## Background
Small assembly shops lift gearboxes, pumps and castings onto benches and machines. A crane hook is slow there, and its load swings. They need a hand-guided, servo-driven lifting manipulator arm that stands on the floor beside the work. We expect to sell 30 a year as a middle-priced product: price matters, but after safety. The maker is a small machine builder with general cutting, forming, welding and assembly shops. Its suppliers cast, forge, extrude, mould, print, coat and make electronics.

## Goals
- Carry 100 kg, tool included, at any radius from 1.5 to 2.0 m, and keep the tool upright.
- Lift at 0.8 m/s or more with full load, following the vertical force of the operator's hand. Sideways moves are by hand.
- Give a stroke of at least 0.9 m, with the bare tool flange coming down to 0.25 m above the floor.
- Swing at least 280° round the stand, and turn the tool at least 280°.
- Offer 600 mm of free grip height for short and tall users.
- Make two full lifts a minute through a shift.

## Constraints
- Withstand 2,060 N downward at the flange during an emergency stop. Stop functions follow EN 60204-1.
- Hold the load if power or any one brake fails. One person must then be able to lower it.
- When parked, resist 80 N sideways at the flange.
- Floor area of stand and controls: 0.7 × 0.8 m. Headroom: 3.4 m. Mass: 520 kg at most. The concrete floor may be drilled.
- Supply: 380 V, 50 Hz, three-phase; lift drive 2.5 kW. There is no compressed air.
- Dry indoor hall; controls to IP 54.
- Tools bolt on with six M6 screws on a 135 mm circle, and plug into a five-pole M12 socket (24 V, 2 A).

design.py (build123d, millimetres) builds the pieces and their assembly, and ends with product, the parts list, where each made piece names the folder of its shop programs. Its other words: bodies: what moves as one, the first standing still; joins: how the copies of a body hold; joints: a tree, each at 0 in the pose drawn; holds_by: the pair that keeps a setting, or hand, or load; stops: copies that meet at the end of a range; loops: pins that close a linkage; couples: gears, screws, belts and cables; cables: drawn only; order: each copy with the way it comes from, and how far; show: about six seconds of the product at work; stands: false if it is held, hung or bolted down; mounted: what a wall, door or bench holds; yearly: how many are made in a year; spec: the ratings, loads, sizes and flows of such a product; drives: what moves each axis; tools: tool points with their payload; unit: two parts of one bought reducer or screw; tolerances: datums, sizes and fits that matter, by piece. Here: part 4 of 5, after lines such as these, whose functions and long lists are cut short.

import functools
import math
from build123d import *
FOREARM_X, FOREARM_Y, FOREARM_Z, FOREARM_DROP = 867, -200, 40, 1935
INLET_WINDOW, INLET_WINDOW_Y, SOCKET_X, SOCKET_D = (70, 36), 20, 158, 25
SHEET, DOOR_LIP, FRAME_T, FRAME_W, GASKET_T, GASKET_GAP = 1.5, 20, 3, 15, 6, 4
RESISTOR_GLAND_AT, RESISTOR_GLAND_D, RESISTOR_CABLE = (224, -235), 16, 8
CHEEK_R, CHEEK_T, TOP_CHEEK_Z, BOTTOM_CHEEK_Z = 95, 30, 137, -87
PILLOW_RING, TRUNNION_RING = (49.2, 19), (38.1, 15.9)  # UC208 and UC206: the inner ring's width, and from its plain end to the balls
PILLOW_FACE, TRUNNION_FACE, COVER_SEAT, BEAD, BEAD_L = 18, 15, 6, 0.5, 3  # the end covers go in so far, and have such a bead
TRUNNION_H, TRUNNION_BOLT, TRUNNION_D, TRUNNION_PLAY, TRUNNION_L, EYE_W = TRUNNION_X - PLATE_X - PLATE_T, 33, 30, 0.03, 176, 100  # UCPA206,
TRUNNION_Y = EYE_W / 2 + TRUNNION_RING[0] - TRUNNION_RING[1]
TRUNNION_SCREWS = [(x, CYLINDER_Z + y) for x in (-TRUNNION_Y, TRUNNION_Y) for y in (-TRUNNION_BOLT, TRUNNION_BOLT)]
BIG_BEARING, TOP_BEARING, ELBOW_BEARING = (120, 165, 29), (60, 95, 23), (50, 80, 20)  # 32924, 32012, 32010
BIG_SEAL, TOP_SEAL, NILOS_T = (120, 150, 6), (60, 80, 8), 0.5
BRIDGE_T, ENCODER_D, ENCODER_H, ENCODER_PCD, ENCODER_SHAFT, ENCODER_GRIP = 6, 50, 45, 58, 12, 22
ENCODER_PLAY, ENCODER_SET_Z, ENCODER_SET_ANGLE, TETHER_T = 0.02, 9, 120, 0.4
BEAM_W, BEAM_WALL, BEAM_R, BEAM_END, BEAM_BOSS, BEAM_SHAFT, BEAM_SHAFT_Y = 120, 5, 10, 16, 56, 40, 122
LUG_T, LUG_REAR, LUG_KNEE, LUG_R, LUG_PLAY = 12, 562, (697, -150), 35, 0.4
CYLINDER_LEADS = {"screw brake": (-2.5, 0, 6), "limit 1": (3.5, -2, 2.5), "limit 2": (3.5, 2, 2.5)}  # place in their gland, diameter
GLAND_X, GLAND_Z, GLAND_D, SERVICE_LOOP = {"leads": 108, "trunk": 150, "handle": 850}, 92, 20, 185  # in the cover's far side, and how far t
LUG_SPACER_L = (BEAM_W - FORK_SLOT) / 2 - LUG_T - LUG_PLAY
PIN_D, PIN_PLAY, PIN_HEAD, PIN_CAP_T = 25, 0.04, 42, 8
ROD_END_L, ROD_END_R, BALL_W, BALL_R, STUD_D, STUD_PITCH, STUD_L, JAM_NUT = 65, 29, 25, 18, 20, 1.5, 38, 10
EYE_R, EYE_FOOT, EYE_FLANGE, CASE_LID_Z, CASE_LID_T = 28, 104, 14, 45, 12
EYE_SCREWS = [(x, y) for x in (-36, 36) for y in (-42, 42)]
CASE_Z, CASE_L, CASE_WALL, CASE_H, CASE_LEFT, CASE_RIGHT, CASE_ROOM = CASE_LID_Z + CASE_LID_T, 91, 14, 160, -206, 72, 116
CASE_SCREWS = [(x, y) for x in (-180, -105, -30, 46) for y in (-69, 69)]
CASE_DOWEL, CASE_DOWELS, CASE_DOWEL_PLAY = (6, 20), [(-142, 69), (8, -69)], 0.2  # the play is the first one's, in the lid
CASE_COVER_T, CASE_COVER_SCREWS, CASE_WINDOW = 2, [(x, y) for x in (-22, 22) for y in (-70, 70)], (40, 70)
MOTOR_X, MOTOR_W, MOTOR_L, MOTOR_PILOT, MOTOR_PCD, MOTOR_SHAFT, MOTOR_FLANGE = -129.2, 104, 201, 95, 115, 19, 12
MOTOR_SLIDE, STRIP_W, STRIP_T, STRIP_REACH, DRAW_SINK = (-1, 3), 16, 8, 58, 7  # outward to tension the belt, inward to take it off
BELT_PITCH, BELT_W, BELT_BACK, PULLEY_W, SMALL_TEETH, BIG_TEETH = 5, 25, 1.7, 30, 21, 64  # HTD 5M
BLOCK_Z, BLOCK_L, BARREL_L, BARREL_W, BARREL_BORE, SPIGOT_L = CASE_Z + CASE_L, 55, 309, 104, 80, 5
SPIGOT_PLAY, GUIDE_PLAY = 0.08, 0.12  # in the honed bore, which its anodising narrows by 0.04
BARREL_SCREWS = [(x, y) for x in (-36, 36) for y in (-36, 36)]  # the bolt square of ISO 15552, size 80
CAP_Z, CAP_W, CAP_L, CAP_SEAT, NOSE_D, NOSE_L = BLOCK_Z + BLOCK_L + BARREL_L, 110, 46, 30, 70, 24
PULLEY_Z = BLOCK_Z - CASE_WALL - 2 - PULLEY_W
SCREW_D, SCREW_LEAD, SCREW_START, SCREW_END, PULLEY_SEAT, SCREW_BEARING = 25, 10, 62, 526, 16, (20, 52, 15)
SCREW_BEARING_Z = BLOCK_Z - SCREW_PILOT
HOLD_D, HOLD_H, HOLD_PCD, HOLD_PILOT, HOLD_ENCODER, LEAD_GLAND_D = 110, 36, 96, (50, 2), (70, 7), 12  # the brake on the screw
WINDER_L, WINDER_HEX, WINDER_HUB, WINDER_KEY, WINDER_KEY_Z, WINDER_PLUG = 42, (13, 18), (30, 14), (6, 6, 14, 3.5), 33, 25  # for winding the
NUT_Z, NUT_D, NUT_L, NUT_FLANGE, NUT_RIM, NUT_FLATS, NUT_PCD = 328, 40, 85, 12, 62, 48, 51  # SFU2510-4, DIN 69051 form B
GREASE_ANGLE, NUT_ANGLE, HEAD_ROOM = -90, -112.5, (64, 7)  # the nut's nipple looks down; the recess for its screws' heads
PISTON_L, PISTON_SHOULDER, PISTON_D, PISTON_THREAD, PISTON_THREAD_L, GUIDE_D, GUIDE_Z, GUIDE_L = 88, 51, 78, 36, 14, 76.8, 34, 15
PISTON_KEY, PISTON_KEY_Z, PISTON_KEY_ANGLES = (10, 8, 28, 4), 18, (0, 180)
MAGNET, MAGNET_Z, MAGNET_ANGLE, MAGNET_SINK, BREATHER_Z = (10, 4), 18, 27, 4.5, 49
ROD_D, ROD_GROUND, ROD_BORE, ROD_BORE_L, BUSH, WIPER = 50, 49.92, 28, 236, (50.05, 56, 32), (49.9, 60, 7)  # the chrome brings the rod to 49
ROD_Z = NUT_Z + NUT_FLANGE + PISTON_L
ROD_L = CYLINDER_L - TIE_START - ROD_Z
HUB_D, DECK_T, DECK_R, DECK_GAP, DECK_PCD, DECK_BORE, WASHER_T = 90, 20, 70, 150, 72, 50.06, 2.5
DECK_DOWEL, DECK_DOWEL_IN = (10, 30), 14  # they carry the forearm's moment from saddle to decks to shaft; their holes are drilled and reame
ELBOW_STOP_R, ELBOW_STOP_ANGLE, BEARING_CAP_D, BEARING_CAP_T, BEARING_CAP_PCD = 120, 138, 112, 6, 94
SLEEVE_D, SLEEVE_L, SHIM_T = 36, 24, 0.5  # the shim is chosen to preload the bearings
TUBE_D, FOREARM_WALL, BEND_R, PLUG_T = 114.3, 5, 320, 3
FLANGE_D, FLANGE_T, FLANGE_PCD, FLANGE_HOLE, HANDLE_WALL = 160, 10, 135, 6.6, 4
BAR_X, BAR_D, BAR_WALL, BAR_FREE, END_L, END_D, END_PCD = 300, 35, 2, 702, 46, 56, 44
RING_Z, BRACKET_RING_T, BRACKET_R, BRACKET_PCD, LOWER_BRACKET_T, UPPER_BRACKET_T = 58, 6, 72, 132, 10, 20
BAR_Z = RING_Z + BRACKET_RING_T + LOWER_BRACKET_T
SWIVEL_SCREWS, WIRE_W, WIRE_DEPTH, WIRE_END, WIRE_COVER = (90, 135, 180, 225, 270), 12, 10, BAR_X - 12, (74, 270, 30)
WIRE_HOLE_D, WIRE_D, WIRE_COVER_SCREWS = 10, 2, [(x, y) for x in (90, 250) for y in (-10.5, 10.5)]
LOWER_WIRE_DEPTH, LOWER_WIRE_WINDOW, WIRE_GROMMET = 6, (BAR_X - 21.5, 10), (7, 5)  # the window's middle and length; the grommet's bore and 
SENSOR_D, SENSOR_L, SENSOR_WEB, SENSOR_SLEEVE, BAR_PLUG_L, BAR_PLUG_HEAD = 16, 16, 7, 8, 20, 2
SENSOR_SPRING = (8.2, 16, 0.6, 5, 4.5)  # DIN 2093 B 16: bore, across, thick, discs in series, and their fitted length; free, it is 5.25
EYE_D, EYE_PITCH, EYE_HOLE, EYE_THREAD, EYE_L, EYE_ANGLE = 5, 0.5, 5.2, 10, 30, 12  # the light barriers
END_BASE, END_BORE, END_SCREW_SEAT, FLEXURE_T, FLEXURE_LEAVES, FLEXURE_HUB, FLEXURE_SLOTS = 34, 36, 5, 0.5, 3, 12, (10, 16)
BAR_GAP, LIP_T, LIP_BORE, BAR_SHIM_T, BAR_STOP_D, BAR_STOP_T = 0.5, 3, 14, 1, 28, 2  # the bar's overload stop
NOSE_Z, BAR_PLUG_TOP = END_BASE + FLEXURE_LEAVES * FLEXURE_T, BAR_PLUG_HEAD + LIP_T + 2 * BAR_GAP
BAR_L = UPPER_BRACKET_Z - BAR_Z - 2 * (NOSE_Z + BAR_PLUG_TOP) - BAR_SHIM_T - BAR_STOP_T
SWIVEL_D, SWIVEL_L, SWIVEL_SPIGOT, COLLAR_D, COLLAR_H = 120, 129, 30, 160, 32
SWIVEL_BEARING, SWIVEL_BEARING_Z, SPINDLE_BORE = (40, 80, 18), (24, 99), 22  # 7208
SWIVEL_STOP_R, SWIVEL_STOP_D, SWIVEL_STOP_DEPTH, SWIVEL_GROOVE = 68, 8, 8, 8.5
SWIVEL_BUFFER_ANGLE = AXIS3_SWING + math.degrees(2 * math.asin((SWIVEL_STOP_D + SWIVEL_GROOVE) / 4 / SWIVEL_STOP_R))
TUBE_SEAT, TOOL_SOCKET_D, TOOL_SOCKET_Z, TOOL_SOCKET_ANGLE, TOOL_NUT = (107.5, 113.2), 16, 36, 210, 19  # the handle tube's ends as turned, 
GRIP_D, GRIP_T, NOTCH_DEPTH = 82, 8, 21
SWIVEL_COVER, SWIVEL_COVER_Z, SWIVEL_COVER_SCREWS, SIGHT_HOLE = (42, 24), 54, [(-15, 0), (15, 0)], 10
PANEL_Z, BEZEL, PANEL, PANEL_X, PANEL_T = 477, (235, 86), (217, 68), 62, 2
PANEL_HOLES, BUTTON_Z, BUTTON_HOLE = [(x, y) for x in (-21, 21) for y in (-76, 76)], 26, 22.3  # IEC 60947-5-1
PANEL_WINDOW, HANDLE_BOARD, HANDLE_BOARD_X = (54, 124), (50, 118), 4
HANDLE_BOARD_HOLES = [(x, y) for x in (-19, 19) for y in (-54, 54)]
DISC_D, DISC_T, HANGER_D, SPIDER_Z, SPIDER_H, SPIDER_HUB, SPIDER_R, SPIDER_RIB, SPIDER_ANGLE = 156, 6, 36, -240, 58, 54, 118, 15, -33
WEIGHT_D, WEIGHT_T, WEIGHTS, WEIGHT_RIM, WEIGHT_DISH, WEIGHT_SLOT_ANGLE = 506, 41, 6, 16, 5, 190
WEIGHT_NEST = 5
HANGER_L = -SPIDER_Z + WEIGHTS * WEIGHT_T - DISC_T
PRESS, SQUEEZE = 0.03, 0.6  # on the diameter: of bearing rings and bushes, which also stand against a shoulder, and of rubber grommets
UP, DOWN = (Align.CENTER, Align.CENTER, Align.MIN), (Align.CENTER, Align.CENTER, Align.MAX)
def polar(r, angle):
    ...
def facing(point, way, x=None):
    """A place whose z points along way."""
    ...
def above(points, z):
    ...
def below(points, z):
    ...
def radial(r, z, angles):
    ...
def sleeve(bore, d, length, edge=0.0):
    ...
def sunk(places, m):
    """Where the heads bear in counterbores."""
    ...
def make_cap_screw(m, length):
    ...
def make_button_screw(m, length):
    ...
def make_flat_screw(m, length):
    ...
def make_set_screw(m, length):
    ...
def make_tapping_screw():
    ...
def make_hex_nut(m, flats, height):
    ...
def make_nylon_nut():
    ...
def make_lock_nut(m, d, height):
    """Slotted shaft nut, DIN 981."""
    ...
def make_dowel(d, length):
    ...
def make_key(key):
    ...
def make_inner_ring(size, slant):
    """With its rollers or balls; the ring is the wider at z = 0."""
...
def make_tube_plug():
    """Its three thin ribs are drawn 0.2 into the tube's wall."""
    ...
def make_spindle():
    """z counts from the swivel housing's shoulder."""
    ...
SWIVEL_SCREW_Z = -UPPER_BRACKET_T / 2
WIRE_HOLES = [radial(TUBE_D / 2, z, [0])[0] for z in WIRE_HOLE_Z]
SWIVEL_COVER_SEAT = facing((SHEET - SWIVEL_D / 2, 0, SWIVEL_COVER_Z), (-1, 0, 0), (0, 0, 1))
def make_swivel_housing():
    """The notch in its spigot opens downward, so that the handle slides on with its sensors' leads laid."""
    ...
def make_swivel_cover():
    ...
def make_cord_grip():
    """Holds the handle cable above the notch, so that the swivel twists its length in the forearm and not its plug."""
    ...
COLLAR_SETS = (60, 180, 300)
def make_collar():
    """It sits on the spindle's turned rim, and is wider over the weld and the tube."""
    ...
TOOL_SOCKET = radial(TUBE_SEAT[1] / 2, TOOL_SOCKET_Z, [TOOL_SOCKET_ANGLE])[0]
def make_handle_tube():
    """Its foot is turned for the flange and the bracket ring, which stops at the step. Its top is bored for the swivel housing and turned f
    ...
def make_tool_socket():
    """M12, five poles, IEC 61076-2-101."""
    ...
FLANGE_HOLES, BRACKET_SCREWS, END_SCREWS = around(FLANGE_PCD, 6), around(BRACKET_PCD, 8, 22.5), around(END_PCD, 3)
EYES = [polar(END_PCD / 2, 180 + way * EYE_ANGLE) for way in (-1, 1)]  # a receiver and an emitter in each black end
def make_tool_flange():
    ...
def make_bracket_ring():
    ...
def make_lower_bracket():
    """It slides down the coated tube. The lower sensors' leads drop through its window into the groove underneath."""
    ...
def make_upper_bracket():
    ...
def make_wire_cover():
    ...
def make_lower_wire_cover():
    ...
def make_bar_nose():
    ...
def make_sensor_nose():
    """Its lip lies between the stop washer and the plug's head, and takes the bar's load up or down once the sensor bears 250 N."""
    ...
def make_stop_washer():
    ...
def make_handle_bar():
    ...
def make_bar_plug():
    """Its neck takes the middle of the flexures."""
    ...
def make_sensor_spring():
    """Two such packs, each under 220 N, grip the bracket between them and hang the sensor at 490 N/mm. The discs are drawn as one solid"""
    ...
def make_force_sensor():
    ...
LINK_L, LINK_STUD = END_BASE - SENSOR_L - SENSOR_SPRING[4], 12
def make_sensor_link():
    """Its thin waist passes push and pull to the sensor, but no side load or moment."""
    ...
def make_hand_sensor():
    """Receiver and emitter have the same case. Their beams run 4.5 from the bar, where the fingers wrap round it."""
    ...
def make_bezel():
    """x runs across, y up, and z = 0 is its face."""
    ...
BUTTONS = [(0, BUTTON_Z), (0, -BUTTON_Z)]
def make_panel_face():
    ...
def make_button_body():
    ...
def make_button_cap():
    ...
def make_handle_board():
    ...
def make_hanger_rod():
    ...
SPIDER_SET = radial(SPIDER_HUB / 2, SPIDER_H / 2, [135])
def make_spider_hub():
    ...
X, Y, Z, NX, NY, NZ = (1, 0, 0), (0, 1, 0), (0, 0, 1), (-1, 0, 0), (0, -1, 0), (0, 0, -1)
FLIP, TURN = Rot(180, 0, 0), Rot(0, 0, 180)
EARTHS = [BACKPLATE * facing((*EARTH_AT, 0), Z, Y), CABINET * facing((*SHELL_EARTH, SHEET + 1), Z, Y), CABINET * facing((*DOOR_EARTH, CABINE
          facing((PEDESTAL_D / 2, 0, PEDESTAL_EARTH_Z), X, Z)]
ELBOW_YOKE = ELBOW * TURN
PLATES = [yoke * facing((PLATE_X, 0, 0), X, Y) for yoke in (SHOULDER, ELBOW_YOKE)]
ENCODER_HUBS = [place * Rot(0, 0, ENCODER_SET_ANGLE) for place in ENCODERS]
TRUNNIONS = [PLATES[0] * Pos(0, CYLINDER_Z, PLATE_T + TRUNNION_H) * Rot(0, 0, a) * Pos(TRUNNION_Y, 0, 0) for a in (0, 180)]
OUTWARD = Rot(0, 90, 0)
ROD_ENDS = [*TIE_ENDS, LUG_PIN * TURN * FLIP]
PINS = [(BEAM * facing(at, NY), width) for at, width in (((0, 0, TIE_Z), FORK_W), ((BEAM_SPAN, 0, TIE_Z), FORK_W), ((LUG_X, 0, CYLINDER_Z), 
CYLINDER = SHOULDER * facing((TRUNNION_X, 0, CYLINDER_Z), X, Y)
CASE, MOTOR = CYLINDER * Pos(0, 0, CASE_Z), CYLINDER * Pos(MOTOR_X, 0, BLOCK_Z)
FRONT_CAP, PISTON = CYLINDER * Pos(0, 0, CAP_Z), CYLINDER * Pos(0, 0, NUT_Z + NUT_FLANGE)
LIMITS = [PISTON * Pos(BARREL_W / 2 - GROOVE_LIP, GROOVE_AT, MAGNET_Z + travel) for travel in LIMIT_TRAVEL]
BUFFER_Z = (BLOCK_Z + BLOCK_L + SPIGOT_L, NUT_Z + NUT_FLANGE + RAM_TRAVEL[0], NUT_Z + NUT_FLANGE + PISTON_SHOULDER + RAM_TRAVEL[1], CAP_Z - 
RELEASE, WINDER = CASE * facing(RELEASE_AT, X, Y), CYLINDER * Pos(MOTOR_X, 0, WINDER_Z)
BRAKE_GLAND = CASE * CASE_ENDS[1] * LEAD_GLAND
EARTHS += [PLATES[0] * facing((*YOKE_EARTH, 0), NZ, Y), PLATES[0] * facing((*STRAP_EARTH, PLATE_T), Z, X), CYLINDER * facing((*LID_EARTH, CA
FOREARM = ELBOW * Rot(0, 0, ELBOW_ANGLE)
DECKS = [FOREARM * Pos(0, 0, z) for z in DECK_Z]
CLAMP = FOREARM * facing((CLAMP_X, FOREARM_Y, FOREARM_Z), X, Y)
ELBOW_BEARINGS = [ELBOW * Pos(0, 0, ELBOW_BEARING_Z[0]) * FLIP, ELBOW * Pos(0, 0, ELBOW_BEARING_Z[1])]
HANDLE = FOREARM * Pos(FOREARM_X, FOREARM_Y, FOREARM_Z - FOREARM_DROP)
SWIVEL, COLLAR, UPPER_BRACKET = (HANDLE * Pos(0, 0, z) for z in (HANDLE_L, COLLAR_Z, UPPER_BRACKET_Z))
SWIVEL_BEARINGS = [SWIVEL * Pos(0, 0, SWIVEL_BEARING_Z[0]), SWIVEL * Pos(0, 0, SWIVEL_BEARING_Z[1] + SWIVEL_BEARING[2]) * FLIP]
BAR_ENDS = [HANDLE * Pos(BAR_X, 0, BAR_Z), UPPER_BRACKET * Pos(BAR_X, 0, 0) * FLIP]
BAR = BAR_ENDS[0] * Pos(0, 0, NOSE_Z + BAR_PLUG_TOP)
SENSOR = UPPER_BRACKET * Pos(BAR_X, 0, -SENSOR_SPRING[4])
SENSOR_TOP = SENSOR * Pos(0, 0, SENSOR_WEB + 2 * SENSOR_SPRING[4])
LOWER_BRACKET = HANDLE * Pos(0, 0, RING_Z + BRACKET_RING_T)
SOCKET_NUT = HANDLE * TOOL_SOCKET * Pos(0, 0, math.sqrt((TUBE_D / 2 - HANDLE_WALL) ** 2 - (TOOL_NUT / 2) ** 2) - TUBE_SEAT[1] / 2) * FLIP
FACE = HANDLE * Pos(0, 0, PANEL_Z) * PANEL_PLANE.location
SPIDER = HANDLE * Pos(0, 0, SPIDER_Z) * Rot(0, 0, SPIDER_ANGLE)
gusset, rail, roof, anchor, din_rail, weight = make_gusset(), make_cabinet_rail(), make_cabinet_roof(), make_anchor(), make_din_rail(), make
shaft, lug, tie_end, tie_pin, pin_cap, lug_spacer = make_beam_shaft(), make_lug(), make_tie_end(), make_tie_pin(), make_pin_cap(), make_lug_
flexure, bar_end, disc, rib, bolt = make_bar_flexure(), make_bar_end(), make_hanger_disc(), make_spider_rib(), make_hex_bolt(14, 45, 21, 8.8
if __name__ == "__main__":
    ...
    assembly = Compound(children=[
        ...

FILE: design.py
        *[place * facing((ROD_END_L, 0, 0), X) * make_hex_nut(STUD_D, 30, JAM_NUT) for place in ROD_ENDS],  # Jam nut
        *[place * make_rod_end_ball() for place, _ in PINS],  # Rod end ball
        *[place * Pos(0, 0, -width / 2) * tie_pin for place, width in PINS[:2]],  # Tie pin
        PINS[2][0] * Pos(0, 0, -BEAM_W / 2) * make_lug_pin(),  # Lug pin-1
        *[PINS[2][0] * side * Pos(0, 0, BEAM_W / 2 - LUG_T - LUG_SPACER_L) * lug_spacer for side in (Pos(), FLIP)],  # Lug spacer
        *[place * Pos(0, 0, width / 2) * pin_cap for place, width in PINS],  # Pin cap
        *[place * Pos(0, 0, width / 2 + PIN_CAP_T - 0.05) * make_flat_screw(8, 20) for place, width in PINS],  # Pin screw

        *[place * make_trunnion_block() for place in TRUNNIONS],  # Trunnion block
        *[place * OUTWARD * Pos(0, 0, EYE_W / 2 - TRUNNION_Y) * make_insert_ring(TRUNNION_D, 46, *TRUNNION_RING) for place in TRUNNIONS],  # Trunnion ring
        *[place * OUTWARD * Pos(0, 0, TRUNNION_FACE - COVER_SEAT) * make_end_cover(60, 24) for place in TRUNNIONS],  # Trunnion cover
        *[PLATES[0] * place * make_cap_screw(14, 30) for place in sunk(below(TRUNNION_SCREWS, 0), 14)],  # Trunnion screw
        CYLINDER * facing((-TRUNNION_L / 2, 0, 0), X) * make_trunnion_shaft(),  # Trunnion shaft-1
        CYLINDER * make_cylinder_eye(),  # Cylinder eye-1
        CYLINDER * EYE_SET * Pos(0, 0, 12 + (TRUNNION_D - TRUNNION_PLAY) / 2 - EYE_R) * make_set_screw(8, 12),  # Eye set screw-1
        *[CYLINDER * place * make_cap_screw(8, 25) for place in below(EYE_SCREWS, CASE_LID_Z - EYE_FLANGE)],  # Eye screw
        CYLINDER * Pos(0, 0, CASE_LID_Z) * make_belt_lid(),  # Belt lid-1
        *[CYLINDER * place * make_cap_screw(6, 25) for place in below(CASE_SCREWS, CASE_LID_Z)],  # Lid screw
        *[CASE * place * make_dowel(*CASE_DOWEL) for place in above(CASE_DOWELS, -CASE_DOWEL[1] / 2)],  # Lid dowel
        CYLINDER * Pos(MOTOR_X, 0, CASE_LID_Z) * FLIP * make_winding_plug(),  # Winding plug-1
        CASE * make_belt_housing(),  # Belt housing-1
        CASE * CASE_ENDS[0] * make_belt_cover(),  # Belt cover-1
        CASE * CASE_ENDS[1] * make_lead_cover(),  # Lead cover-1
        BRAKE_GLAND * make_gland(LEAD_GLAND_D, (0, 0, CYLINDER_LEADS["screw brake"][2])),  # Brake gland-1
        BRAKE_GLAND * Pos(0, 0, -CASE_COVER_T) * FLIP * make_hex_nut(LEAD_GLAND_D, 15, 3),  # Brake gland nut-1
        *[CASE * end * place * make_button_screw(4, 8) for end in CASE_ENDS for place in above(CASE_COVER_SCREWS, CASE_COVER_T)],  # Belt cover screw
        CYLINDER * Pos(0, 0, BLOCK_Z) * make_bearing_block(),  # Bearing block-1
        CYLINDER * Pos(0, 0, BLOCK_Z) * BREATHER[0] * make_set_screw(6, 8),  # Breather-1
        CYLINDER * Pos(0, 0, BLOCK_Z + BLOCK_L) * make_barrel(),  # Barrel-1
        CYLINDER * Pos(0, 0, BLOCK_Z + BLOCK_L) * GREASE_PLUG * make_set_screw(8, 10),  # Grease plug-1
        *[CASE * place * make_cap_screw(8, 80) for place in sunk(below(BARREL_SCREWS, CASE_L - CASE_WALL), 8)],  # Barrel screw
        FRONT_CAP * make_front_cap(),  # Front cap-1
        *[FRONT_CAP * place * make_cap_screw(8, 50) for place in above(BARREL_SCREWS, CAP_SEAT)],  # Front cap screw
        FRONT_CAP * Pos(0, 0, CAP_L + NOSE_L - WIPER[2] - BUSH[2]) * sleeve(*BUSH, 0.5),  # Rod bush-1
        FRONT_CAP * Pos(0, 0, CAP_L + NOSE_L) * FLIP * make_lip_seal(WIPER),  # Rod wiper-1
        CYLINDER * Pos(0, 0, BUFFER_Z[0]) * sleeve(HEAD_ROOM[0], PISTON_D, BUFFER_Z[1] - BUFFER_Z[0]),  # Rear buffer-1
        CYLINDER * Pos(0, 0, BUFFER_Z[2]) * sleeve(ROD_D + 4, 72, BUFFER_Z[3] - BUFFER_Z[2]),  # Front buffer-1
        *[place * make_limit_switch() for place in LIMITS],  # Limit switch
        *[place * SWITCH_SCREW * make_set_screw(3, 5) for place in LIMITS],  # Switch screw
        *[CYLINDER * Pos(0, 0, SCREW_BEARING_Z + k * SCREW_BEARING[2]) * make_inner_ring(SCREW_BEARING, 0) for k in range(3)],  # Screw bearing inner
        *[CYLINDER * Pos(0, 0, SCREW_BEARING_Z + k * SCREW_BEARING[2]) * make_outer_ring(SCREW_BEARING, 0) for k in range(3)],  # Screw bearing outer
        CYLINDER * Pos(0, 0, SCREW_BEARING_Z) * FLIP * make_lock_nut(20, 32, 6),  # Screw nut-1
        CYLINDER * make_ball_screw(),  # Ball screw-1
        CYLINDER * Pos(0, 0, NUT_Z) * make_ball_nut(),  # Ball nut-1
        *[CYLINDER * place * make_cap_screw(6, 25) for place in below(NUT_SCREWS, NUT_Z)],  # Ball nut screw
        PISTON * make_piston(),  # Piston-1
        PISTON * Pos(0, 0, GUIDE_Z) * sleeve(GUIDE_D, BARREL_BORE - GUIDE_PLAY, GUIDE_L, 0.5),  # Guide ring-1
        *[PISTON * Rot(0, 0, a) * Pos(PISTON_D / 2 - PISTON_KEY[3], 0, PISTON_KEY_Z) * make_piston_key() for a in PISTON_KEY_ANGLES],  # Piston key
        PISTON * radial(PISTON_D / 2 - MAGNET_SINK, MAGNET_Z, [MAGNET_ANGLE])[0] * Cylinder(MAGNET[0] / 2, MAGNET[1], align=UP),  # Piston magnet-1
        CYLINDER * Pos(0, 0, ROD_Z) * make_piston_rod(),  # Piston rod-1
        CYLINDER * Pos(0, 0, PULLEY_Z) * make_pulley(BIG_TEETH, PULLEY_SEAT),  # Screw pulley-1
        *[CYLINDER * Pos(PULLEY_SEAT / 2 - PULLEY_KEYS[PULLEY_SEAT][3], 0, z) * make_key(PULLEY_KEYS[PULLEY_SEAT]) for z in SCREW_KEYS],  # Screw key
        CASE * make_screw_brake(),  # Screw brake-1
        CASE * make_screw_brake_rotor(),  # Screw brake rotor-1
        CASE * Pos(0, 0, HOLD_H) * sleeve(32, *HOLD_ENCODER),  # Screw encoder-1
        *[CASE * place * make_cap_screw(5, 45) for place in above(HOLD_SCREWS, HOLD_H)],  # Screw brake screw
        RELEASE * make_release_lever(),  # Release lever-1
        RELEASE * make_release_handle(),  # Release handle-1
        CYLINDER * Pos(MOTOR_X, 0, PULLEY_Z) * make_pulley(SMALL_TEETH, MOTOR_SHAFT),  # Motor pulley-1
        CYLINDER * Pos(MOTOR_X + MOTOR_SHAFT / 2 - PULLEY_KEYS[MOTOR_SHAFT][3], 0, MOTOR_KEY_Z) * make_key(PULLEY_KEYS[MOTOR_SHAFT]),  # Motor key-1
        *[CYLINDER * Pos(x, 0, PULLEY_Z) * radial(d / 2 + 5, PULLEY_W / 2, [180])[0] * make_set_screw(5, 5) for x, d in ((0, PULLEY_SEAT), (MOTOR_X, MOTOR_SHAFT))],  # Pulley screw
        WINDER * make_winding_stub(),  # Winding stub-1
        WINDER * Pos(MOTOR_SHAFT / 2 - WINDER_KEY[3], 0, WINDER_KEY_Z) * make_key(WINDER_KEY),  # Winding key-1
        CYLINDER * Pos(MOTOR_X, 0, PULLEY_Z) * radial(MOTOR_SHAFT / 2 + 5, -WINDER_HUB[1] / 2, [180])[0] * make_set_screw(5, 5),  # Winding set screw-1
        CYLINDER * Pos(0, 0, PULLEY_Z + (PULLEY_W - BELT_W) / 2) * make_belt(),  # Belt-1
        MOTOR * make_motor_housing(),  # Motor housing-1
        MOTOR * Pos(0, 0, MOTOR_STATOR[2]) * sleeve(*MOTOR_STATOR[:2], MOTOR_STATOR[3]),  # Motor stator-1
        MOTOR * Pos(0, 0, MOTOR_BRAKE[2]) * sleeve(*MOTOR_BRAKE[:2], MOTOR_BRAKE[3]),  # Motor brake-1
        MOTOR * Pos(0, 0, MOTOR_ENCODER[2]) * sleeve(*MOTOR_ENCODER[:2], MOTOR_ENCODER[3]),  # Motor encoder-1
        MOTOR * make_motor_rotor(),  # Motor rotor-1
        *[MOTOR * Pos(0, way * MOTOR_PITCH / 2, -CASE_WALL - STRIP_T) * make_nut_strip() for way in (-1, 1)],  # Nut strip
        *[MOTOR * place * make_cap_screw(8, 35) for place in above(MOTOR_SCREWS, MOTOR_FLANGE)],  # Motor screw
        *[CASE * place * Pos(0, 0, -DRAW_SINK) * make_cap_screw(4, 20) for place in DRAW_SCREWS],  # Draw screw

        PLATES[1] * make_elbow_plate(),  # Elbow plate-1
        ELBOW_YOKE * Pos(0, 0, TOP_CHEEK_Z) * make_top_cheek(),  # Top cheek-1
        ELBOW_YOKE * Pos(0, 0, BOTTOM_CHEEK_Z) * make_bottom_cheek(),  # Bottom cheek-1
        ELBOW_YOKE * Pos(0, 0, BOTTOM_CHEEK_Z) * make_bearing_cap(),  # Bearing cap-1
        *[ELBOW_YOKE * place * make_flat_screw(6, 16) for place in below(BEARING_CAP_SCREWS, BOTTOM_CHEEK_Z - BEARING_CAP_T + 0.05)],  # Bearing cap screw
        *[place * make_inner_ring(ELBOW_BEARING, 5) for place in ELBOW_BEARINGS],  # Elbow cone
        *[place * make_outer_ring(ELBOW_BEARING, 5) for place in ELBOW_BEARINGS],  # Elbow cup
        *[place * Pos(0, 0, -NILOS_T) * sleeve(ELBOW_BEARING[0], ELBOW_BEARING[1] - 2, NILOS_T) for place in ELBOW_BEARINGS],  # Elbow grease ring
        *[place * Pos(0, 0, -NILOS_T - WASHER_T) * sleeve(ELBOW_BEARING[0] + 0.1, 56, WASHER_T) for place in ELBOW_BEARINGS],  # Support washer
        ELBOW_BEARINGS[0] * Pos(0, 0, ELBOW_BEARING[2]) * sleeve(70, ELBOW_BEARING[1] - 0.2, SHIM_T),  # Elbow shim-1
        FOREARM * make_elbow_shaft(),  # Elbow shaft-1
        DECKS[0] * make_lower_deck(),  # Lower deck-1
        DECKS[1] * make_upper_deck(),  # Upper deck-1
        *[DECKS[k] * place * make_cap_screw(8, 25) for k in (0, 1) for place in sunk(deck_screws(HUB_SCREWS, k), 8)],  # Hub screw
        *[DECKS[k] * place * make_cap_screw(10, 25) for k in (0, 1) for place in sunk(deck_screws(DECK_SCREWS, k), 10)],  # Saddle screw
        *[FOREARM * place * Pos(0, 0, -DECK_DOWEL_IN) * make_dowel(*DECK_DOWEL) for place in on_hub(HUB_DOWELS)],  # Hub dowel
        *[FOREARM * place * Pos(0, 0, -DECK_DOWEL_IN) * make_dowel(*DECK_DOWEL) for place in on_hub(DECK_DOWELS)],  # Saddle dowel
        CLAMP * make_saddle(),  # Saddle-1
        CLAMP * make_clamp_cap(),  # Clamp cap-1
        *[CLAMP * place * make_cap_screw(10, 50) for place in CLAMP_SEATS],  # Clamp screw
        FOREARM * Pos(0, FOREARM_Y, FOREARM_Z) * make_forearm(),  # Forearm-1
        CLAMP * make_tube_plug(),  # Tube plug-1

        SWIVEL * make_spindle(),  # Spindle-1
        COLLAR * make_collar(),  # Collar-1
        *[COLLAR * place * make_set_screw(6, 20) for place in radial(TUBE_D / 2 + 20, 6, COLLAR_SETS)],  # Collar set screw
        COLLAR * Pos(SWIVEL_STOP_R, 0, -SWIVEL_STOP_DEPTH) * make_dowel(SWIVEL_STOP_D, 20),  # Stop pin-1
        *[place * make_inner_ring(SWIVEL_BEARING, 2) for place in SWIVEL_BEARINGS],  # Swivel bearing inner
        *[place * make_outer_ring(SWIVEL_BEARING, 2) for place in SWIVEL_BEARINGS],  # Swivel bearing outer
        *[SWIVEL_BEARINGS[0] * FLIP * Pos(0, 0, z) * make_lock_nut(40, 58, 9) for z in (0, 9)],  # Spindle nut
        SWIVEL * make_swivel_housing(),  # Swivel housing-1
        *[SWIVEL * Pos(*polar(SWIVEL_STOP_R, way * SWIVEL_BUFFER_ANGLE), SWIVEL_L - SWIVEL_STOP_DEPTH) * Cylinder(SWIVEL_GROOVE / 2, SWIVEL_STOP_DEPTH - 1, align=UP) for way in (-1, 1)],  # Stop buffer
        SWIVEL * Pos(0, 0, -GRIP_T) * make_cord_grip(),  # Cord grip-1
        SWIVEL * SWIVEL_COVER_SEAT * make_swivel_cover(),  # Swivel cover-1
        *[SWIVEL * SWIVEL_COVER_SEAT * place * make_button_screw(3, 6) for place in above(SWIVEL_COVER_SCREWS, SHEET)],  # Swivel cover screw
        *[SWIVEL * place * make_flat_screw(6, 30) for place in radial(BRACKET_R - 0.05, SWIVEL_SCREW_Z, SWIVEL_SCREWS)],  # Swivel screw
        HANDLE * make_handle_tube(),  # Handle tube-1
        *[HANDLE * place * Pos(0, 0, -0.5) * FLIP * sleeve(WIRE_GROMMET[0], WIRE_HOLE_D + SQUEEZE, WIRE_GROMMET[1]) for place in WIRE_HOLES],  # Wire grommet
        HANDLE * make_tool_flange(),  # Tool flange-1
        HANDLE * TOOL_SOCKET * make_tool_socket(),  # Tool socket-1
        SOCKET_NUT * make_hex_nut(TOOL_SOCKET_D, TOOL_NUT, 3),  # Tool socket nut-1
        HANDLE * Pos(0, 0, RING_Z) * make_bracket_ring(),  # Bracket ring-1
        LOWER_BRACKET * make_lower_bracket(),  # Lower bracket-1
        *[HANDLE * place * make_cap_screw(4, 20) for place in below(BRACKET_SCREWS, RING_Z)],  # Bracket screw
        *[HANDLE * place * make_hex_nut(4, 7, 3.2) for place in above(BRACKET_SCREWS, BAR_Z)],  # Bracket nut
        UPPER_BRACKET * make_upper_bracket(),  # Upper bracket-1
        UPPER_BRACKET * Pos(0, 0, -SHEET) * make_wire_cover(),  # Wire cover-1
        LOWER_BRACKET * Pos(0, 0, -SHEET) * make_lower_wire_cover(),  # Lower wire cover-1
        *[arm * place * make_button_screw(3, 6) for arm in (UPPER_BRACKET, LOWER_BRACKET) for place in below(WIRE_COVER_SCREWS, -SHEET)],  # Wire cover screw
        *[place * bar_end for place in BAR_ENDS],  # Bar end
        *[place * Pos(0, 0, END_BASE + k * FLEXURE_T) * flexure for place in BAR_ENDS for k in range(FLEXURE_LEAVES)],  # Bar flexure
        BAR_ENDS[0] * Pos(0, 0, NOSE_Z) * make_bar_nose(),  # Bar nose-1
        BAR_ENDS[1] * Pos(0, 0, NOSE_Z) * make_sensor_nose(),  # Sensor nose-1
        *[BAR_ENDS[0] * place * make_cap_screw(4, 50) for place in below(END_SCREWS, -END_SCREW_SEAT)],  # Lower end screw
        *[BAR_ENDS[1] * place * make_cap_screw(4, 50) for place in below(END_SCREWS, -END_SCREW_SEAT)],  # Upper end screw
        BAR * make_handle_bar(),  # Handle bar-1
        *[BAR * end * make_bar_plug() for end in (Pos(0, 0, BAR_L), FLIP)],  # Bar plug
        BAR_ENDS[0] * Pos(0, 0, END_BASE) * FLIP * make_cap_screw(6, 8),  # Flexure screw-1
        BAR_ENDS[1] * Pos(0, 0, NOSE_Z) * sleeve(6, FLEXURE_HUB, BAR_SHIM_T),  # Bar shim-1
        BAR_ENDS[1] * Pos(0, 0, NOSE_Z + BAR_SHIM_T) * make_stop_washer(),  # Stop washer-1
        UPPER_BRACKET * Pos(BAR_X, 0, -END_BASE) * make_sensor_link(),  # Sensor link-1
        SENSOR * Pos(0, 0, -SENSOR_L) * make_force_sensor(),  # Force sensor-1
        *[place * make_sensor_spring() for place in (SENSOR, SENSOR_TOP * FLIP)],  # Sensor spring
        SENSOR * sleeve(6.1, SENSOR_SLEEVE, SENSOR_WEB + 2 * SENSOR_SPRING[4]),  # Sensor sleeve-1
        SENSOR_TOP * sleeve(6.4, 12, 1.6),  # Sensor washer-1
        SENSOR_TOP * Pos(0, 0, 1.6) * make_cap_screw(6, 25),  # Sensor screw-1
        *[end * Pos(*EYES[0], END_L) * make_hand_sensor() for end in BAR_ENDS],  # Hand sensor
        *[end * Pos(*EYES[1], END_L) * make_hand_sensor() for end in BAR_ENDS],  # Hand emitter
        FACE * make_bezel(),  # Bezel-1
        FACE * Pos(0, 0, -PANEL_T) * make_panel_face(),  # Panel face-1
        *[FACE * place * make_button_screw(4, 16) for place in above(PANEL_HOLES, 0)],  # Panel screw
        FACE * Pos(*BUTTONS[0]) * make_button_body(),  # Stop button-1
        FACE * Pos(*BUTTONS[0]) * make_button_cap(),  # Stop button cap-1
        FACE * Pos(*BUTTONS[1]) * make_button_body(),  # Start button-1
        FACE * Pos(*BUTTONS[1]) * make_button_cap(),  # Start button cap-1
        *[FACE * place * make_hex_nut(22, 26, 4) for place in below(BUTTONS, -PANEL_T)],  # Button nut
        FACE * Pos(0, 0, HANDLE_BOARD_X - PANEL_X) * make_handle_board(),  # Handle board-1
        *[FACE * place * make_tapping_screw() for place in below(HANDLE_BOARD_HOLES, HANDLE_BOARD_X - PANEL_X)],  # Handle board screw

        *[HANDLE * Pos(0, 0, z) * disc for z in (-DISC_T, -HANGER_L - 2 * DISC_T)],  # Hanger disc
        HANDLE * Pos(0, 0, -HANGER_L - DISC_T) * make_hanger_rod(),  # Hanger rod-1
        *[HANDLE * place * make_cap_screw(12, 30) for place in (Pos(), Pos(0, 0, -HANGER_L - 2 * DISC_T) * FLIP)],  # Hanger screw
        *[HANDLE * place * make_flat_screw(6, 25) for place in below(FLANGE_HOLES, 0.05 - DISC_T)],  # Flange screw
        *[HANDLE * place * make_nylon_nut() for place in above(FLANGE_HOLES, FLANGE_T)],  # Flange nut
        SPIDER * make_spider_hub(),  # Spider hub-1
        *[SPIDER * Rot(0, 0, a) * facing((SPIDER_HUB / 2, SPIDER_RIB / 2, 0), NY, X) * rib for a in (0, 90, 180, 270)],  # Spider rib
        SPIDER * SPIDER_SET[0] * Pos(0, 0, 10 + (HANGER_D - SPIDER_HUB) / 2) * make_set_screw(8, 10),  # Spider set screw-1
        *[HANDLE * Pos(0, 0, SPIDER_Z - WEIGHT_NEST - k * WEIGHT_T) * Rot(0, 0, WEIGHT_SLOT_ANGLE) * weight for k in range(WEIGHTS, 0, -1)],  # Test weight
    ])


# ================================================================ Product
S235, S355, DC01, CRMO, AL, AL_SHEET = "mild steel S235", "structural steel S355", "steel DC01", "alloy steel 42CrMo4", "aluminium 6061-T6", "aluminium 5052-H32"
WHITE, GREY, DARK, BLACK, BLACKENED, STEEL = "#e8e5e0 paint", "#b2b2ae paint", "#7e7c79 paint", "black paint", "blackened steel", "steel"

MADE = {
    (S235, WHITE): ["Base plate", "Pedestal", "Pedestal lid", "Gusset", "Cabinet rail", "Shoulder plate", "Upper ring plate", "Lower ring plate", "Yoke brace",
                    "Forearm", "Handle tube", "Tool flange", "Bracket ring", "Hanger disc"],
    (S355, WHITE): ["Column", "Post", "Post stub", "Stop tongue", "Beam", "Beam bulkhead", "Beam shaft", "Lug", "Lug web", "Lug spacer", "Tie tube", "Tie end", "Spindle"],
    (DC01, WHITE): ["Cabinet shell", "Cabinet roof", "Door frame", "Door", "Beam cover"],
    (AL, WHITE): ["Elbow plate", "Top cheek", "Bottom cheek", "Lower deck", "Upper deck", "Saddle", "Clamp cap"],
    (S355, DARK): ["Stop collar"],
    (S355, GREY): ["Tie fork"],
    (S235, BLACK): ["Spider hub", "Spider rib"],
    (S235, "zinc steel"): ["Hanger rod", "Nut strip"],
    (CRMO, BLACKENED): ["Elbow shaft", "Tie pin", "Lug pin", "Pin cap", "Trunnion shaft", "Winding stub"],
    (CRMO, "chrome"): ["Piston rod"],
    (AL, "aluminium"): ["Piston"],
    ("acetal (POM)", "white plastic"): ["Piston key"],
    (AL, GREY): ["Brake spacer", "Swivel housing", "Upper bracket", "Lower bracket"],
    (AL, DARK): ["Cylinder eye", "Belt lid", "Belt housing", "Bearing block"],
    ("aluminium 6063-T6", "#8a8782 anodised aluminium"): ["Barrel"],
    (AL, BLACK): ["Front cap", "Bearing cap", "Collar", "Bar end", "Bar nose", "Sensor nose"],
    (AL_SHEET, DARK): ["Belt cover", "Lead cover"],
    (AL_SHEET, GREY): ["Panel face", "Wire cover", "Lower wire cover", "Swivel cover"],
    (AL_SHEET, BLACK): ["Encoder bridge"],
    ("galvanised steel DX51D", "zinc steel"): ["Backplate"],
    ("stainless steel 304", "stainless steel"): ["Handle bar", "Bar plug", "Stop washer"],
    ("stainless spring steel 301", "stainless steel"): ["Bar flexure"],
    ("PA12", "black plastic"): ["Bezel"],
    ("PA12", "#b4b4b2 plastic"): ["Inlet box"],
    ("PA12", "#e8e5e0 plastic"): ["Cable tray", "Cable shelf", "Loop clamp"],
    ("FR4", "green plastic"): ["Arm board", "Handle board"],
}
# Cap screws are 10.9 and those of the clamp 12.9, at 40 N m. Screws in tapped holes, set screws and the piston's thread go in with medium threadlocker.
# Earth screws go in dry, each over a toothed washer on a spot that is masked from the paint.
STANDARD = {
    "ISO4762 M3x5": ["Encoder screw"], "ISO4762 M3x16": ["Arm board screw"], "ISO4762 M4x8": ["Backplate screw", "Earth screw", "Tray screw"], "ISO4762 M4x50": ["Lower end screw", "Upper end screw"],
    "ISO4762 M4x20": ["Bracket screw", "Loop clamp screw", "Draw screw"], "ISO4762 M5x45": ["Screw brake screw"], "ISO4762 M6x8": ["Flexure screw"],
    "ISO4762 M6x25": ["Cabinet screw", "Lid screw", "Ball nut screw", "Sensor screw"], "ISO4762 M8x25": ["Eye screw", "Hub screw"], "ISO4762 M8x35": ["Brace screw", "Motor screw"],
    "ISO4762 M8x50": ["Front cap screw"], "ISO4762 M8x80": ["Barrel screw"], "ISO4762 M8x100": ["Elbow brake screw"], "ISO4762 M8x120": ["Shoulder brake screw"],
    "ISO4762 M10x25": ["Saddle screw"], "ISO4762 M10x35": ["Fork screw"], "ISO4762 M10x40": ["Yoke screw"], "ISO4762 M10x50": ["Clamp screw"],
    "ISO4762 M12x30": ["Hanger screw"], "ISO4762 M14x30": ["Trunnion screw"], "ISO4762 M16x50": ["Stop screw"],
    "ISO4017 M14x45": ["Pillow bolt"], "ISO7089 M6": ["Sensor washer"], "ISO7089 M14": ["Pillow washer"],
    "CLINCH M4": ["Backplate nut"], "CLINCH M6": ["Lock nut"], "STUD M3x12": ["Shell stud"], "STUD M3x8": ["Door stud"], "STUD M4x20": ["Resistor stud"],
    "ISO7380 M3x6": ["Wire cover screw", "Swivel cover screw"], "ISO7380 M4x8": ["Beam cover screw", "Belt cover screw"], "ISO7380 M4x16": ["Panel screw"], "ISO7380 M5x12": ["Shelf screw"], "ISO7380 M5x16": ["Inlet screw"],
    "ISO10642 M6x16": ["Bearing cap screw"], "ISO10642 M6x25": ["Flange screw"], "ISO10642 M6x30": ["Swivel screw"], "ISO10642 M8x20": ["Pin screw"], "ISO10642 M8x30": ["Stub screw"],
    "ISO10642 M8x50": ["Brace foot screw"], "TAPPING 2.9x9.5": ["Handle board screw"],
    "ISO4026 M3x3": ["Encoder set screw"], "ISO4026 M3x5": ["Switch screw"], "ISO4026 M5x5": ["Pulley screw", "Winding set screw"], "ISO4026 M6x20": ["Collar set screw"], "ISO4026 M8x10": ["Spider set screw", "Grease plug"], "ISO4026 M8x12": ["Eye set screw"],
    "ISO7040 M6": ["Flange nut"], "ISO4032 M3": ["Hinge nut"], "ISO4032 M4": ["Earth nut", "Bracket nut", "Resistor nut"], "ISO4032 M6": ["Cabinet nut"], "ISO4035 M20x1.5": ["Jam nut"],
    "ISO2338 6x20": ["Lid dowel"], "ISO2338 8x40": ["Yoke dowel"], "ISO2338 8x20": ["Stop pin"], "ISO2338 10x30": ["Hub dowel", "Saddle dowel"], "ISO2338 16x30": ["Collar dowel"], "MAGNET 10x4": ["Piston magnet"],
}


def thread(male, d, pitch, start, end):
    start, end = ((0, 0, p) if isinstance(p, (int, float)) else p for p in (start, end))
    return {"male": male, "d": d, "pitch": pitch, "from": list(start), "to": list(end)}


def pulley_thread(teeth, bore):
    return thread(False, 5, 0.8, (-round(tip_radius(teeth), 1), 0, PULLEY_W / 2), (-bore / 2, 0, PULLEY_W / 2))


def bought(name, finish, material, grams, *threads, **more):
    return {"bought": name, "finish": finish, "material": material, "grams": grams, **({"threads": list(threads)} if threads else {}), **more}


def bearing(inner, outer, name, grams):
    return {ring: bought(name, STEEL, "bearing steel 100Cr6", grams / 2) for ring in (inner, outer)}


BRAKE = "spring-applied brake, size 150, 250 Nm, 24 V 76 W"
SCREW_BRAKE = "spring-applied brake 32 Nm, 24 V 31 W, with hand release and magnetic encoder, RS-485"
SERVO = "servo motor 400 V 2.5 kW 3500 rpm, 6.8 Nm rated, 8 Nm at standstill, 24 Nm peak, with 10 Nm brake and multi-turn encoder"
BALL_SCREW, ANGLE_ENCODER = "ball screw 25 x 10 with flanged nut SFU2510-4, ends machined", "absolute encoder 24 V, RS-485, blind hollow shaft 12, with spring tether"
PILLOW, TRUNNION, ROD_END = "pillow block bearing UCP208", "pillow block bearing UCPA206", "rod end bearing 25, M20 x 1.5, with clamp screws"
BOUGHT = {
    "Anchor": bought("floor anchor M16 with washer and capped nut", "black plastic", STEEL, 180),
    "Mains inlet": bought("panel plug 7/8 inch, 5 poles, 400 V 10 A", "nickel", "brass", 45, thread(True, SOCKET_D, 1.5, 0, -12)),
    "Inlet nut": bought("panel nut M25 x 1.5", "nickel", "brass", 8, thread(False, SOCKET_D, 1.5, 0, 4)),
    "Door gasket": bought("self-adhesive soft polyurethane foam gasket 8 x 6", "black rubber", "foam", 18),
    "Door lock": bought("double-bit screw lock M6 with sealing ring", "black plastic", STEEL, 15, thread(True, 6, 1, -SHEET - GASKET_GAP, -14)),
    "Shell leaf": bought("cabinet hinge 50", WHITE, "zinc", 45), "Door leaf": bought("cabinet hinge 50", WHITE, "zinc", 25),
    "Backplate spacer": bought("spacer 15 x 6.6 x 12", "zinc steel", STEEL, 13),
    "Cable nipple": bought("rubber cable grommet sleeve 40, four holes", "black rubber", "rubber EPDM", 22),
    "Top hat rail": bought("top hat rail 35 x 7.5 x 300, EN 60715", "zinc steel", STEEL, 105),
    "Servo drive": bought("servo drive 3 x 400 V, 6 A, 18 A peak, with quick-stop input, safe torque off and brake output", "#303236 plastic", "aluminium", 2700),
    "Braking resistor": bought("braking resistor 100 ohm 200 W, IP 65, with thermal switch, in a touch guard", "aluminium", "aluminium", 900),
    "Resistor spacer": bought("spacer 10 x 4.5 x 10", "zinc steel", STEEL, 5),
    "Buffer module": bought("capacitor buffer module 24 V 20 A, 1 s", "aluminium", "aluminium", 900),
    "Branch breaker": bought("electronic circuit breaker 24 V, channels of 10 A, 4 A and 4 A", "#909090 plastic", "PA6 V0", 120),
    "Earth lug": bought("earth ring terminal M4", "tin", "copper", 1.2),
    "Controller": bought("embedded controller 24 V 15 W with EtherCAT and RS-485", "#c8c8c4 plastic", "PC-ABS V0", 550),
    "Power supply": bought("rail power supply 400 V to 24 V 20 A, fused", "aluminium", "aluminium", 1000),
    "Safety relay": bought("two-channel safety relay 24 V with monitored reset, instant contacts and contacts delayed by 0.5 and 0.8 s", "#e6c41e plastic", "PC V0", 350),
    "Contactor": bought("contactor 4-pole 400 V 9 A with mirror contact, coil 24 V", "#d8d8d4 plastic", "PA6-GF30 V0", 480),
    "Main breaker": bought("circuit breaker 3-pole 400 V C10 A", "#e4e4e0 plastic", "PA6-GF30 V0", 350),
    "Main switch": bought("rotary main switch 3-pole 400 V 16 A", "black plastic", "PA6-GF30 V0", 110, thread(True, 22, 1, 0, 10 - SHEET)),
    "Main switch ring": bought("front ring nut M22 x 1 for a main switch", "#e6c41e plastic", "PA6", 10, thread(False, 22, 1, 0, 6)),
    "Earth stud": bought("earthing weld stud M4 x 8 with a contact flange of 10", "copper", STEEL, 1.3, thread(True, 4, 0.7, 1, 8)),
    "Earth washer": bought("toothed lock washer DIN 6797 A 4.3", "zinc steel", STEEL, 0.2),
    "Terminal strip": bought("double-deck terminal block strip, 22 ways with earth", "#909090 plastic", "PA6 V0", 170),
    "Post grease ring": bought("Nilos ring 32924", "zinc steel", STEEL, 36), "Elbow grease ring": bought("Nilos ring 32010", "zinc steel", STEEL, 11),
    "Support washer": bought("support washer 50 x 56 x 2.5", STEEL, STEEL, 10), "Elbow shim": bought("shim ring 70 x 80 x 0.5", STEEL, STEEL, 4.5),
    **bearing("Lower cone", "Lower cup", "taper roller bearing 32924", 1800), **bearing("Upper cone", "Upper cup", "taper roller bearing 32012", 600),
    **bearing("Elbow cone", "Elbow cup", "taper roller bearing 32010", 380),
    **bearing("Screw bearing inner", "Screw bearing outer", "angular contact thrust ball bearing 7603020, sealed", 170),
    **bearing("Swivel bearing inner", "Swivel bearing outer", "angular contact ball bearing 7208, sealed", 370),
    "Lower seal": bought("lip seal 120 x 150 x 6", "black rubber", "rubber NBR", 55), "Upper seal": bought("lip seal 60 x 80 x 8", "black rubber", "rubber NBR", 25),
    "Post nut": bought("lock nut KM12, self-locking", STEEL, STEEL, 170, thread(False, 60, 2, 0, 11)),
    "Screw nut": bought("lock nut KM4, self-locking", STEEL, STEEL, 19, thread(False, 20, 1, 0, 6)),
    "Spindle nut": bought("lock nut KM8, self-locking", STEEL, STEEL, 85, thread(False, 40, 1.5, 0, 9)),
    "Stop sleeve": bought("polyurethane buffer sleeve on a steel bush, 36 x 16 x 24", "#3a3a3a rubber", "TPU", 35),  # drawn as one solid
    "Stop pad": bought("polyurethane buffer pad 30 x 40 x 8", "#3a3a3a rubber", "TPU", 12), "Stop buffer": bought("polyurethane round buffer 8.5 x 7", "#3a3a3a rubber", "TPU", 0.5),
    "Brake magnet": bought(BRAKE, BLACK, STEEL, 8600), "Brake armature": bought(BRAKE, STEEL, STEEL, 1700),
    "Brake coil": bought(BRAKE, "copper", "copper", 1500), "Brake rotor": bought(BRAKE, "#6b5a48 plastic", "aluminium", 750),
    "Brake circlip": bought("circlip DIN 471 40 x 1.75", BLACKENED, "spring steel", 7, flexible=True),
    "Brake key": bought("parallel key DIN 6885 A 12 x 8 x 45", STEEL, "steel C45", 32),
    "Encoder": bought(ANGLE_ENCODER, "black plastic", "aluminium", 170), "Encoder hub": bought(ANGLE_ENCODER, STEEL, STEEL, 40, thread(False, 3, 0.5, (10, 0, ENCODER_SET_Z), (ENCODER_SHAFT / 2, 0, ENCODER_SET_Z))),
    "Encoder tether": bought(ANGLE_ENCODER, "stainless steel", "stainless spring steel 301", 8, flexible=True),
    "Screw brake": bought(SCREW_BRAKE, BLACK, STEEL, 1900), "Screw brake rotor": bought(SCREW_BRAKE, STEEL, STEEL, 300), "Screw encoder": bought(SCREW_BRAKE, "black plastic", "PA6-GF30", 35),
    "Release lever": bought(SCREW_BRAKE, "zinc steel", STEEL, 8, thread(False, 6, 1, 0, -12)),
    "Release handle": bought("screw-in lever with ball knob, M6 x 80", "black plastic", STEEL, 23, thread(True, 6, 1, 0, -10)),
    "Winding plug": bought("blanking plug M25 x 1.5", "black plastic", "PA6", 8, thread(True, WINDER_PLUG, 1.5, 0, -10)),
    "Winding key": bought("parallel key DIN 6885 A 6 x 6 x 14", STEEL, "steel C45", 3.6),
    "Pillow block": bought(PILLOW, WHITE, "cast iron", 1600), "Pillow ring": bought(PILLOW, STEEL, "bearing steel 100Cr6", 380),
    "Pillow cover": bought("bearing end cover 80", "black plastic", "PP", 15),
    "Trunnion block": bought(TRUNNION, GREY, "cast iron", 800, *[thread(False, 14, 2, (0, y, -TRUNNION_H), (0, y, 18 - TRUNNION_H)) for y in (-TRUNNION_BOLT, TRUNNION_BOLT)]),
    "Trunnion ring": bought(TRUNNION, STEEL, "bearing steel 100Cr6", 190), "Trunnion cover": bought("bearing end cover 60", "black plastic", "PP", 9),
    "Grommet": bought("rubber cable grommet sleeve 24 x 11 x 30", "#b0b0ac rubber", "rubber EPDM", 13), "Wire grommet": bought("rubber cable grommet sleeve 10 x 7 x 5", "black rubber", "rubber EPDM", 0.3),
    "Handle grommet": bought("rubber cable grommet sleeve 24 x 9 x 30", "#b0b0ac rubber", "rubber EPDM", 14),
    "Window grommet": bought("split rubber cable grommet 44 x 22, three holes", "#d0d0cc rubber", "rubber EPDM", 11),
    "Cord grip": bought("split rubber cable grommet 82 x 8 with cord grip, for a cable of 9", "black rubber", "rubber EPDM", 48),
    **{name: bought(f"cable gland M{d} x 1.5 for {cables}", "#d0d0cc plastic", "PA6", grams, thread(True, d, 1.5, 0, -8)) for name, d, cables, grams in (
        ("Lead gland", GLAND_D, "three leads", 12), ("Trunk gland", GLAND_D, "a cable of 11", 11), ("Handle gland", GLAND_D, "a cable of 9", 11), ("Brake gland", LEAD_GLAND_D, "a cable of 6", 4),
        ("Resistor gland", RESISTOR_GLAND_D, "a cable of 8", 7))},
    "Resistor gland nut": bought("gland nut M16 x 1.5", "nickel", "brass", 3, thread(False, RESISTOR_GLAND_D, 1.5, 0, 3)),
    "Gland nut": bought("gland nut M20 x 1.5", "nickel", "brass", 6, thread(False, GLAND_D, 1.5, 0, 4)),
    "Brake gland nut": bought("gland nut M12 x 1.5", "nickel", "brass", 2, thread(False, LEAD_GLAND_D, 1.5, 0, 3)),
    "Tool socket": bought("panel socket M12, 5 poles, 24 V 2 A, with M16 x 1.5 thread", "nickel", "brass", 25, thread(True, TOOL_SOCKET_D, 1.5, 0, -12)),
    "Tool socket nut": bought("panel nut M16 x 1.5", "nickel", "brass", 3, thread(False, TOOL_SOCKET_D, 1.5, 0, 3)),
    "Cable block": bought("split rubber cable grommet block with cord grip, two holes", "#d0d0cc rubber", "rubber EPDM", 74),
    "Board spacer": bought("spacer 6 x 3.2 x 8", "white plastic", "PA6", 0.2),
    "Rod end": bought(ROD_END, BLACKENED, STEEL, 520, thread(False, STUD_D, STUD_PITCH, (ROD_END_L, 0, 0), (ROD_END_L - 32, 0, 0))),
    "Rod end ball": bought(ROD_END, STEEL, "bearing steel 100Cr6", 70),
    "Rod bush": bought("plain bearing bush 50 x 56 x 32", "bronze", "sintered bronze", 106), "Rod wiper": bought("rod wiper seal 50 x 60 x 7", "black rubber", "rubber NBR", 6),
    "Breather": bought("sintered filter plug M6", "bronze", "sintered bronze", 1.3, thread(True, 6, 1, 0, -8)),
    "Rear buffer": bought("polyurethane buffer ring 64 x 78 x 17", "#3a3a3a rubber", "TPU", 32), "Front buffer": bought("polyurethane buffer ring 54 x 72 x 8", "#3a3a3a rubber", "TPU", 17),
    "Limit switch": bought("magnetic cylinder sensor 24 V for a T-slot", "black plastic", "PA6", 2, thread(False, 3, 0.5, (0, 0, 11), (-4.7, 0, 11))),
    "Ball screw": bought(BALL_SCREW, STEEL, "hardened shaft steel", 1550, thread(True, 20, 1, PULLEY_Z + PULLEY_W, SCREW_BEARING_Z + 1)), "Ball nut": bought(BALL_SCREW, STEEL, "bearing steel 100Cr6", 600),
    "Guide ring": bought("piston guide strip 15 x 1.5, cut for a bore of 80", "#7a5a30 plastic", "PTFE", 12, flexible=True),
    "Screw pulley": bought("timing pulley HTD 5M, 64 teeth, bore 16 with keyway", "aluminium", "aluminium", 610, pulley_thread(BIG_TEETH, PULLEY_SEAT)),
    "Motor pulley": bought("timing pulley HTD 5M, 21 teeth, with hub, bore 19 with keyway", STEEL, STEEL, 160, pulley_thread(SMALL_TEETH, MOTOR_SHAFT),
                           thread(False, 5, 0.8, *[(-d / 2, 0, -WINDER_HUB[1] / 2) for d in (WINDER_HUB[0], MOTOR_SHAFT)])),
    "Screw key": bought("parallel key DIN 6885 A 5 x 5 x 25", STEEL, "steel C45", 5), "Motor key": bought("parallel key DIN 6885 A 6 x 6 x 20", STEEL, "steel C45", 5),
    "Belt": bought("timing belt HTD 480-5M-25, high-power grade", "black rubber", "rubber CR", 45),
    "Motor housing": bought(SERVO, "#686661 paint", "aluminium", 2100), "Motor stator": bought(SERVO, "copper", "electrical steel M270-35A", 3100),
    "Motor brake": bought(SERVO, STEEL, STEEL, 850), "Motor encoder": bought(SERVO, "black plastic", "aluminium", 90), "Motor rotor": bought(SERVO, STEEL, STEEL, 1950),
    "Tube plug": bought("ribbed tube plug 114", "#e8e5e0 plastic", "LDPE", 27, flexible=True),
    "Force sensor": bought("piezoelectric force sensor 500 N, 100 pC/N, ground-isolated", "stainless steel", "stainless steel 304", 22, thread(False, 4, 0.7, 0, 5), thread(False, 6, 1, SENSOR_L, SENSOR_L - 8)),
    "Sensor link": bought("flexure link for a force sensor, M6 to M4", "stainless steel", "stainless steel 420", 5, thread(True, 6, 1, 0, -LINK_STUD), thread(True, 4, 0.7, LINK_L, LINK_L + 4)),
    "Sensor spring": bought("pack of five disc springs DIN 2093 B 16 x 8.2 x 0.6", BLACKENED, "spring steel", 3.5),
    "Sensor sleeve": bought("spacer 8 x 6.1 x 16", STEEL, STEEL, 2.6), "Bar shim": bought("shim ring DIN 988 6 x 12 x 1", STEEL, STEEL, 0.7),
    **{name: bought(f"through-beam infrared {end} 24 V, M5 x 0.5, range 1 m", "stainless steel", "stainless steel 304", 3, thread(True, EYE_D, EYE_PITCH, 0, -EYE_THREAD))
       for name, end in (("Hand sensor", "receiver (dark-on)"), ("Hand emitter", "emitter"))},
    **{name: bought(unit, finish, "PA6", grams, *threads) for stem, unit, colour in (("Stop button", "latching stop push button 22, two break contacts, 24 V 3 A", "#d81c14 plastic"),
                                                                                   ("Start button", "push button 22, two make contacts, 24 V 3 A", "#3c9a4a plastic"))
       for name, finish, grams, threads in ((stem, "#8c8c8c plastic", 20, [thread(True, 22, 1, 0, -16)]), (stem + " cap", colour, 4, []))},
    "Button nut": bought("panel nut M22 x 1", "black plastic", "PA6", 1, thread(False, 22, 1, 0, 4)),
    "Test weight": bought("slotted test weight 15 kg", "#555653 paint", "concrete in a plastic shell", 15000, prop=True),
}
PIECES = {name: {"folder": name.lower().replace(" ", "_"), "material": material, "finish": finish} for (material, finish), names in MADE.items() for name in names}
PIECES |= {name: {"bought": size} for size, names in STANDARD.items() for name in names} | BOUGHT
for name in ("Panel screw", "Beam cover screw", "Belt cover screw", "Swivel screw", "Bracket screw", "Bracket nut", "Flange screw", "Inlet screw", "Wire cover screw", "Swivel cover screw"):
    PIECES[name]["finish"] = "stainless steel"
PIECES["Bar flexure"]["flexible"] = True
PIECES["Piston"]["threads"] = [thread(False, PISTON_THREAD, 1.5, PISTON_L - PISTON_THREAD_L, PISTON_L)]
PIECES["Piston rod"]["threads"] = [thread(True, PISTON_THREAD, 1.5, -PISTON_THREAD_L, -3), thread(True, STUD_D, STUD_PITCH, ROD_L + 3, ROD_L + STUD_L)]


def copies(text):
    """Names from a list such as "Beam, Lug 1-2, Pin cap 3"; a bare name is its first copy."""
    names = []
    for item in text.split(", "):
        stem, _, numbers = item.rpartition(" ") if item[-1].isdigit() else (item, "", "1")
        names += [f"{stem}-{k}" for k in range(int(numbers.split("-")[0]), int(numbers.split("-")[-1]) + 1)]
    return names


def at(place, x=0, y=0, z=0):
    return [round(v, 3) for v in (place * Pos(x, y, z)).position]


def way_of(place, direction):
    return [round(v, 5) for v in (place * Pos(direction)).position - place.position]


def joined(kind, *pairs):
    """Each pair is a list of copies and what they are joined to: one copy, or one for each."""
    return [[a, b, kind] for first, second in pairs for a, b in zip(copies(first), copies(second) * len(copies(first)))]


def put(text, way=Z, travel=100):
    return {"put": [text] if text.startswith("@") else copies(text), "from": list(way), "travel": travel}


def each(name, places, travel=40, first=1):
    """Screws or pins that go in along their own axes."""
    return [put(f"{name} {first + k}", way_of(place, Z), travel) for k, place in enumerate(places)]


def group(name, *steps):
    return {"group": name, "steps": list(steps)}


def swivel_head(k, screws):
    return [put(f"Brake magnet {k}, Brake armature {k}, Brake coil {k}, Brake rotor {k}", Z, 130), put(f"Brake circlip {k}", Z, 90), put(f"Encoder bridge {k}", Z, 40), put(f"{screws} 1-3", Z, 130),
            put(f"Encoder {k}, Encoder hub {k}, Encoder tether {k}", Z, 40), put(f"Encoder screw {3 * k - 2}-{3 * k}", Z, 20), put(f"Encoder set screw {k}", way_of(ENCODER_HUBS[k - 1], X), 110)]


def pillow_bolts(k):
    return [put(f"{name} {4 * k + n}-{4 * k + n + 1}", way_of(PLATES[k], Z), 50) for name in ("Pillow washer", "Pillow bolt") for n in (1, 3)]


def earthed(k):
    return [put(f"{name} {n}", way_of(EARTHS[k - 1], Z), 20) for name, n in (("Earth washer", k), ("Earth lug", k), ("Earth screw", k - 3))]


def pinned(pin, k):
    return [put(pin, Y, 140), put(f"Pin cap {k}", NY, 20), put(f"Pin screw {k}", NY, 30)]


AHEAD, BEHIND, LEFT, RIGHT = (way_of(FOREARM, d) for d in (X, NX, Y, NY))
ORDER = [
    put("Base plate"), put("Pedestal"), put("Pedestal lid"), put("Column"), put("Gusset 1-3"), put("Cabinet rail 1-2", X), put("Post"), put("Anchor 1-6"),
    put("Window grommet", X, 30), *earthed(4),
    group("inlet", put("Inlet box"), put("Mains inlet", Y, 30), put("Inlet nut", NY, 15)), put("@inlet", X), put("Inlet screw 1-2", X, 30),
    group("frame", put("Door frame"), put("Lock nut", NX)),
    group("case", put("Cabinet shell"), {"put": copies("Shell stud 1-4"), "path": [[0, -15, 0], [100, 0, 0]]}, put("Resistor stud 1-2", X, 260), put("Earth stud 1", X, 260), put("Cabinet roof 1", NZ), put("Cabinet roof 2"), put("@frame", X)),
    put("@case", X), put("Resistor gland", NX, 30), {"put": ["Resistor gland nut-1"], "path": [[20, 0, 0], [0, -20, 0], [260, 0, 0]]},
    put("Resistor spacer 1-2", NX, 30), put("Braking resistor", NX, 30), put("Resistor nut 1-2", NX, 70),
    *[{"put": [name], "path": [[20, 0, 0], [0, -20, 0], [260, 0, 0]]} for name in copies("Earth washer 2, Earth lug 2, Earth nut 1")],
    group("door", put("Door"), {"put": copies("Door stud 1-4"), "path": [[0, -12, 0], [-50, 0, 0]]}, *[put(name, NX) for name in ("Earth stud 2", "Earth washer 3", "Earth lug 3", "Earth nut 2", "Door gasket")]),
    group("backplate", put("Backplate"), put("Backplate nut 1-9", NX), put("Top hat rail 1-2", X), put("Servo drive, Buffer module, Earth washer", X), put("Earth lug", X), put("Backplate screw 1-9", X, 20),
          *[put(unit, X, 30) for unit in ("Controller", "Power supply", "Safety relay", "Branch breaker", "Contactor 2", "Contactor 1", "Main breaker", "Terminal strip")]),
    put("Backplate spacer 1-4", X, 260), {"put": ["@backplate"], "path": [[20, 0, 0], [0, 28, 0], [260, 0, 0]]}, put("Cabinet screw 1-4", X, 260), put("Cabinet nut 1-4", NX, 60), put("Cable nipple", X, 300),
    {"put": ["Main switch-1"], "path": [[0, -45, 0], [200, 0, 0]]}, put("Main switch ring", Y, 30),
    put("@door", X), put("Shell leaf 1, Door leaf 1", Y), put("Shell leaf 2, Door leaf 2", Y), put("Hinge nut 1-8", Y, 20), put("Door lock", X, 30),
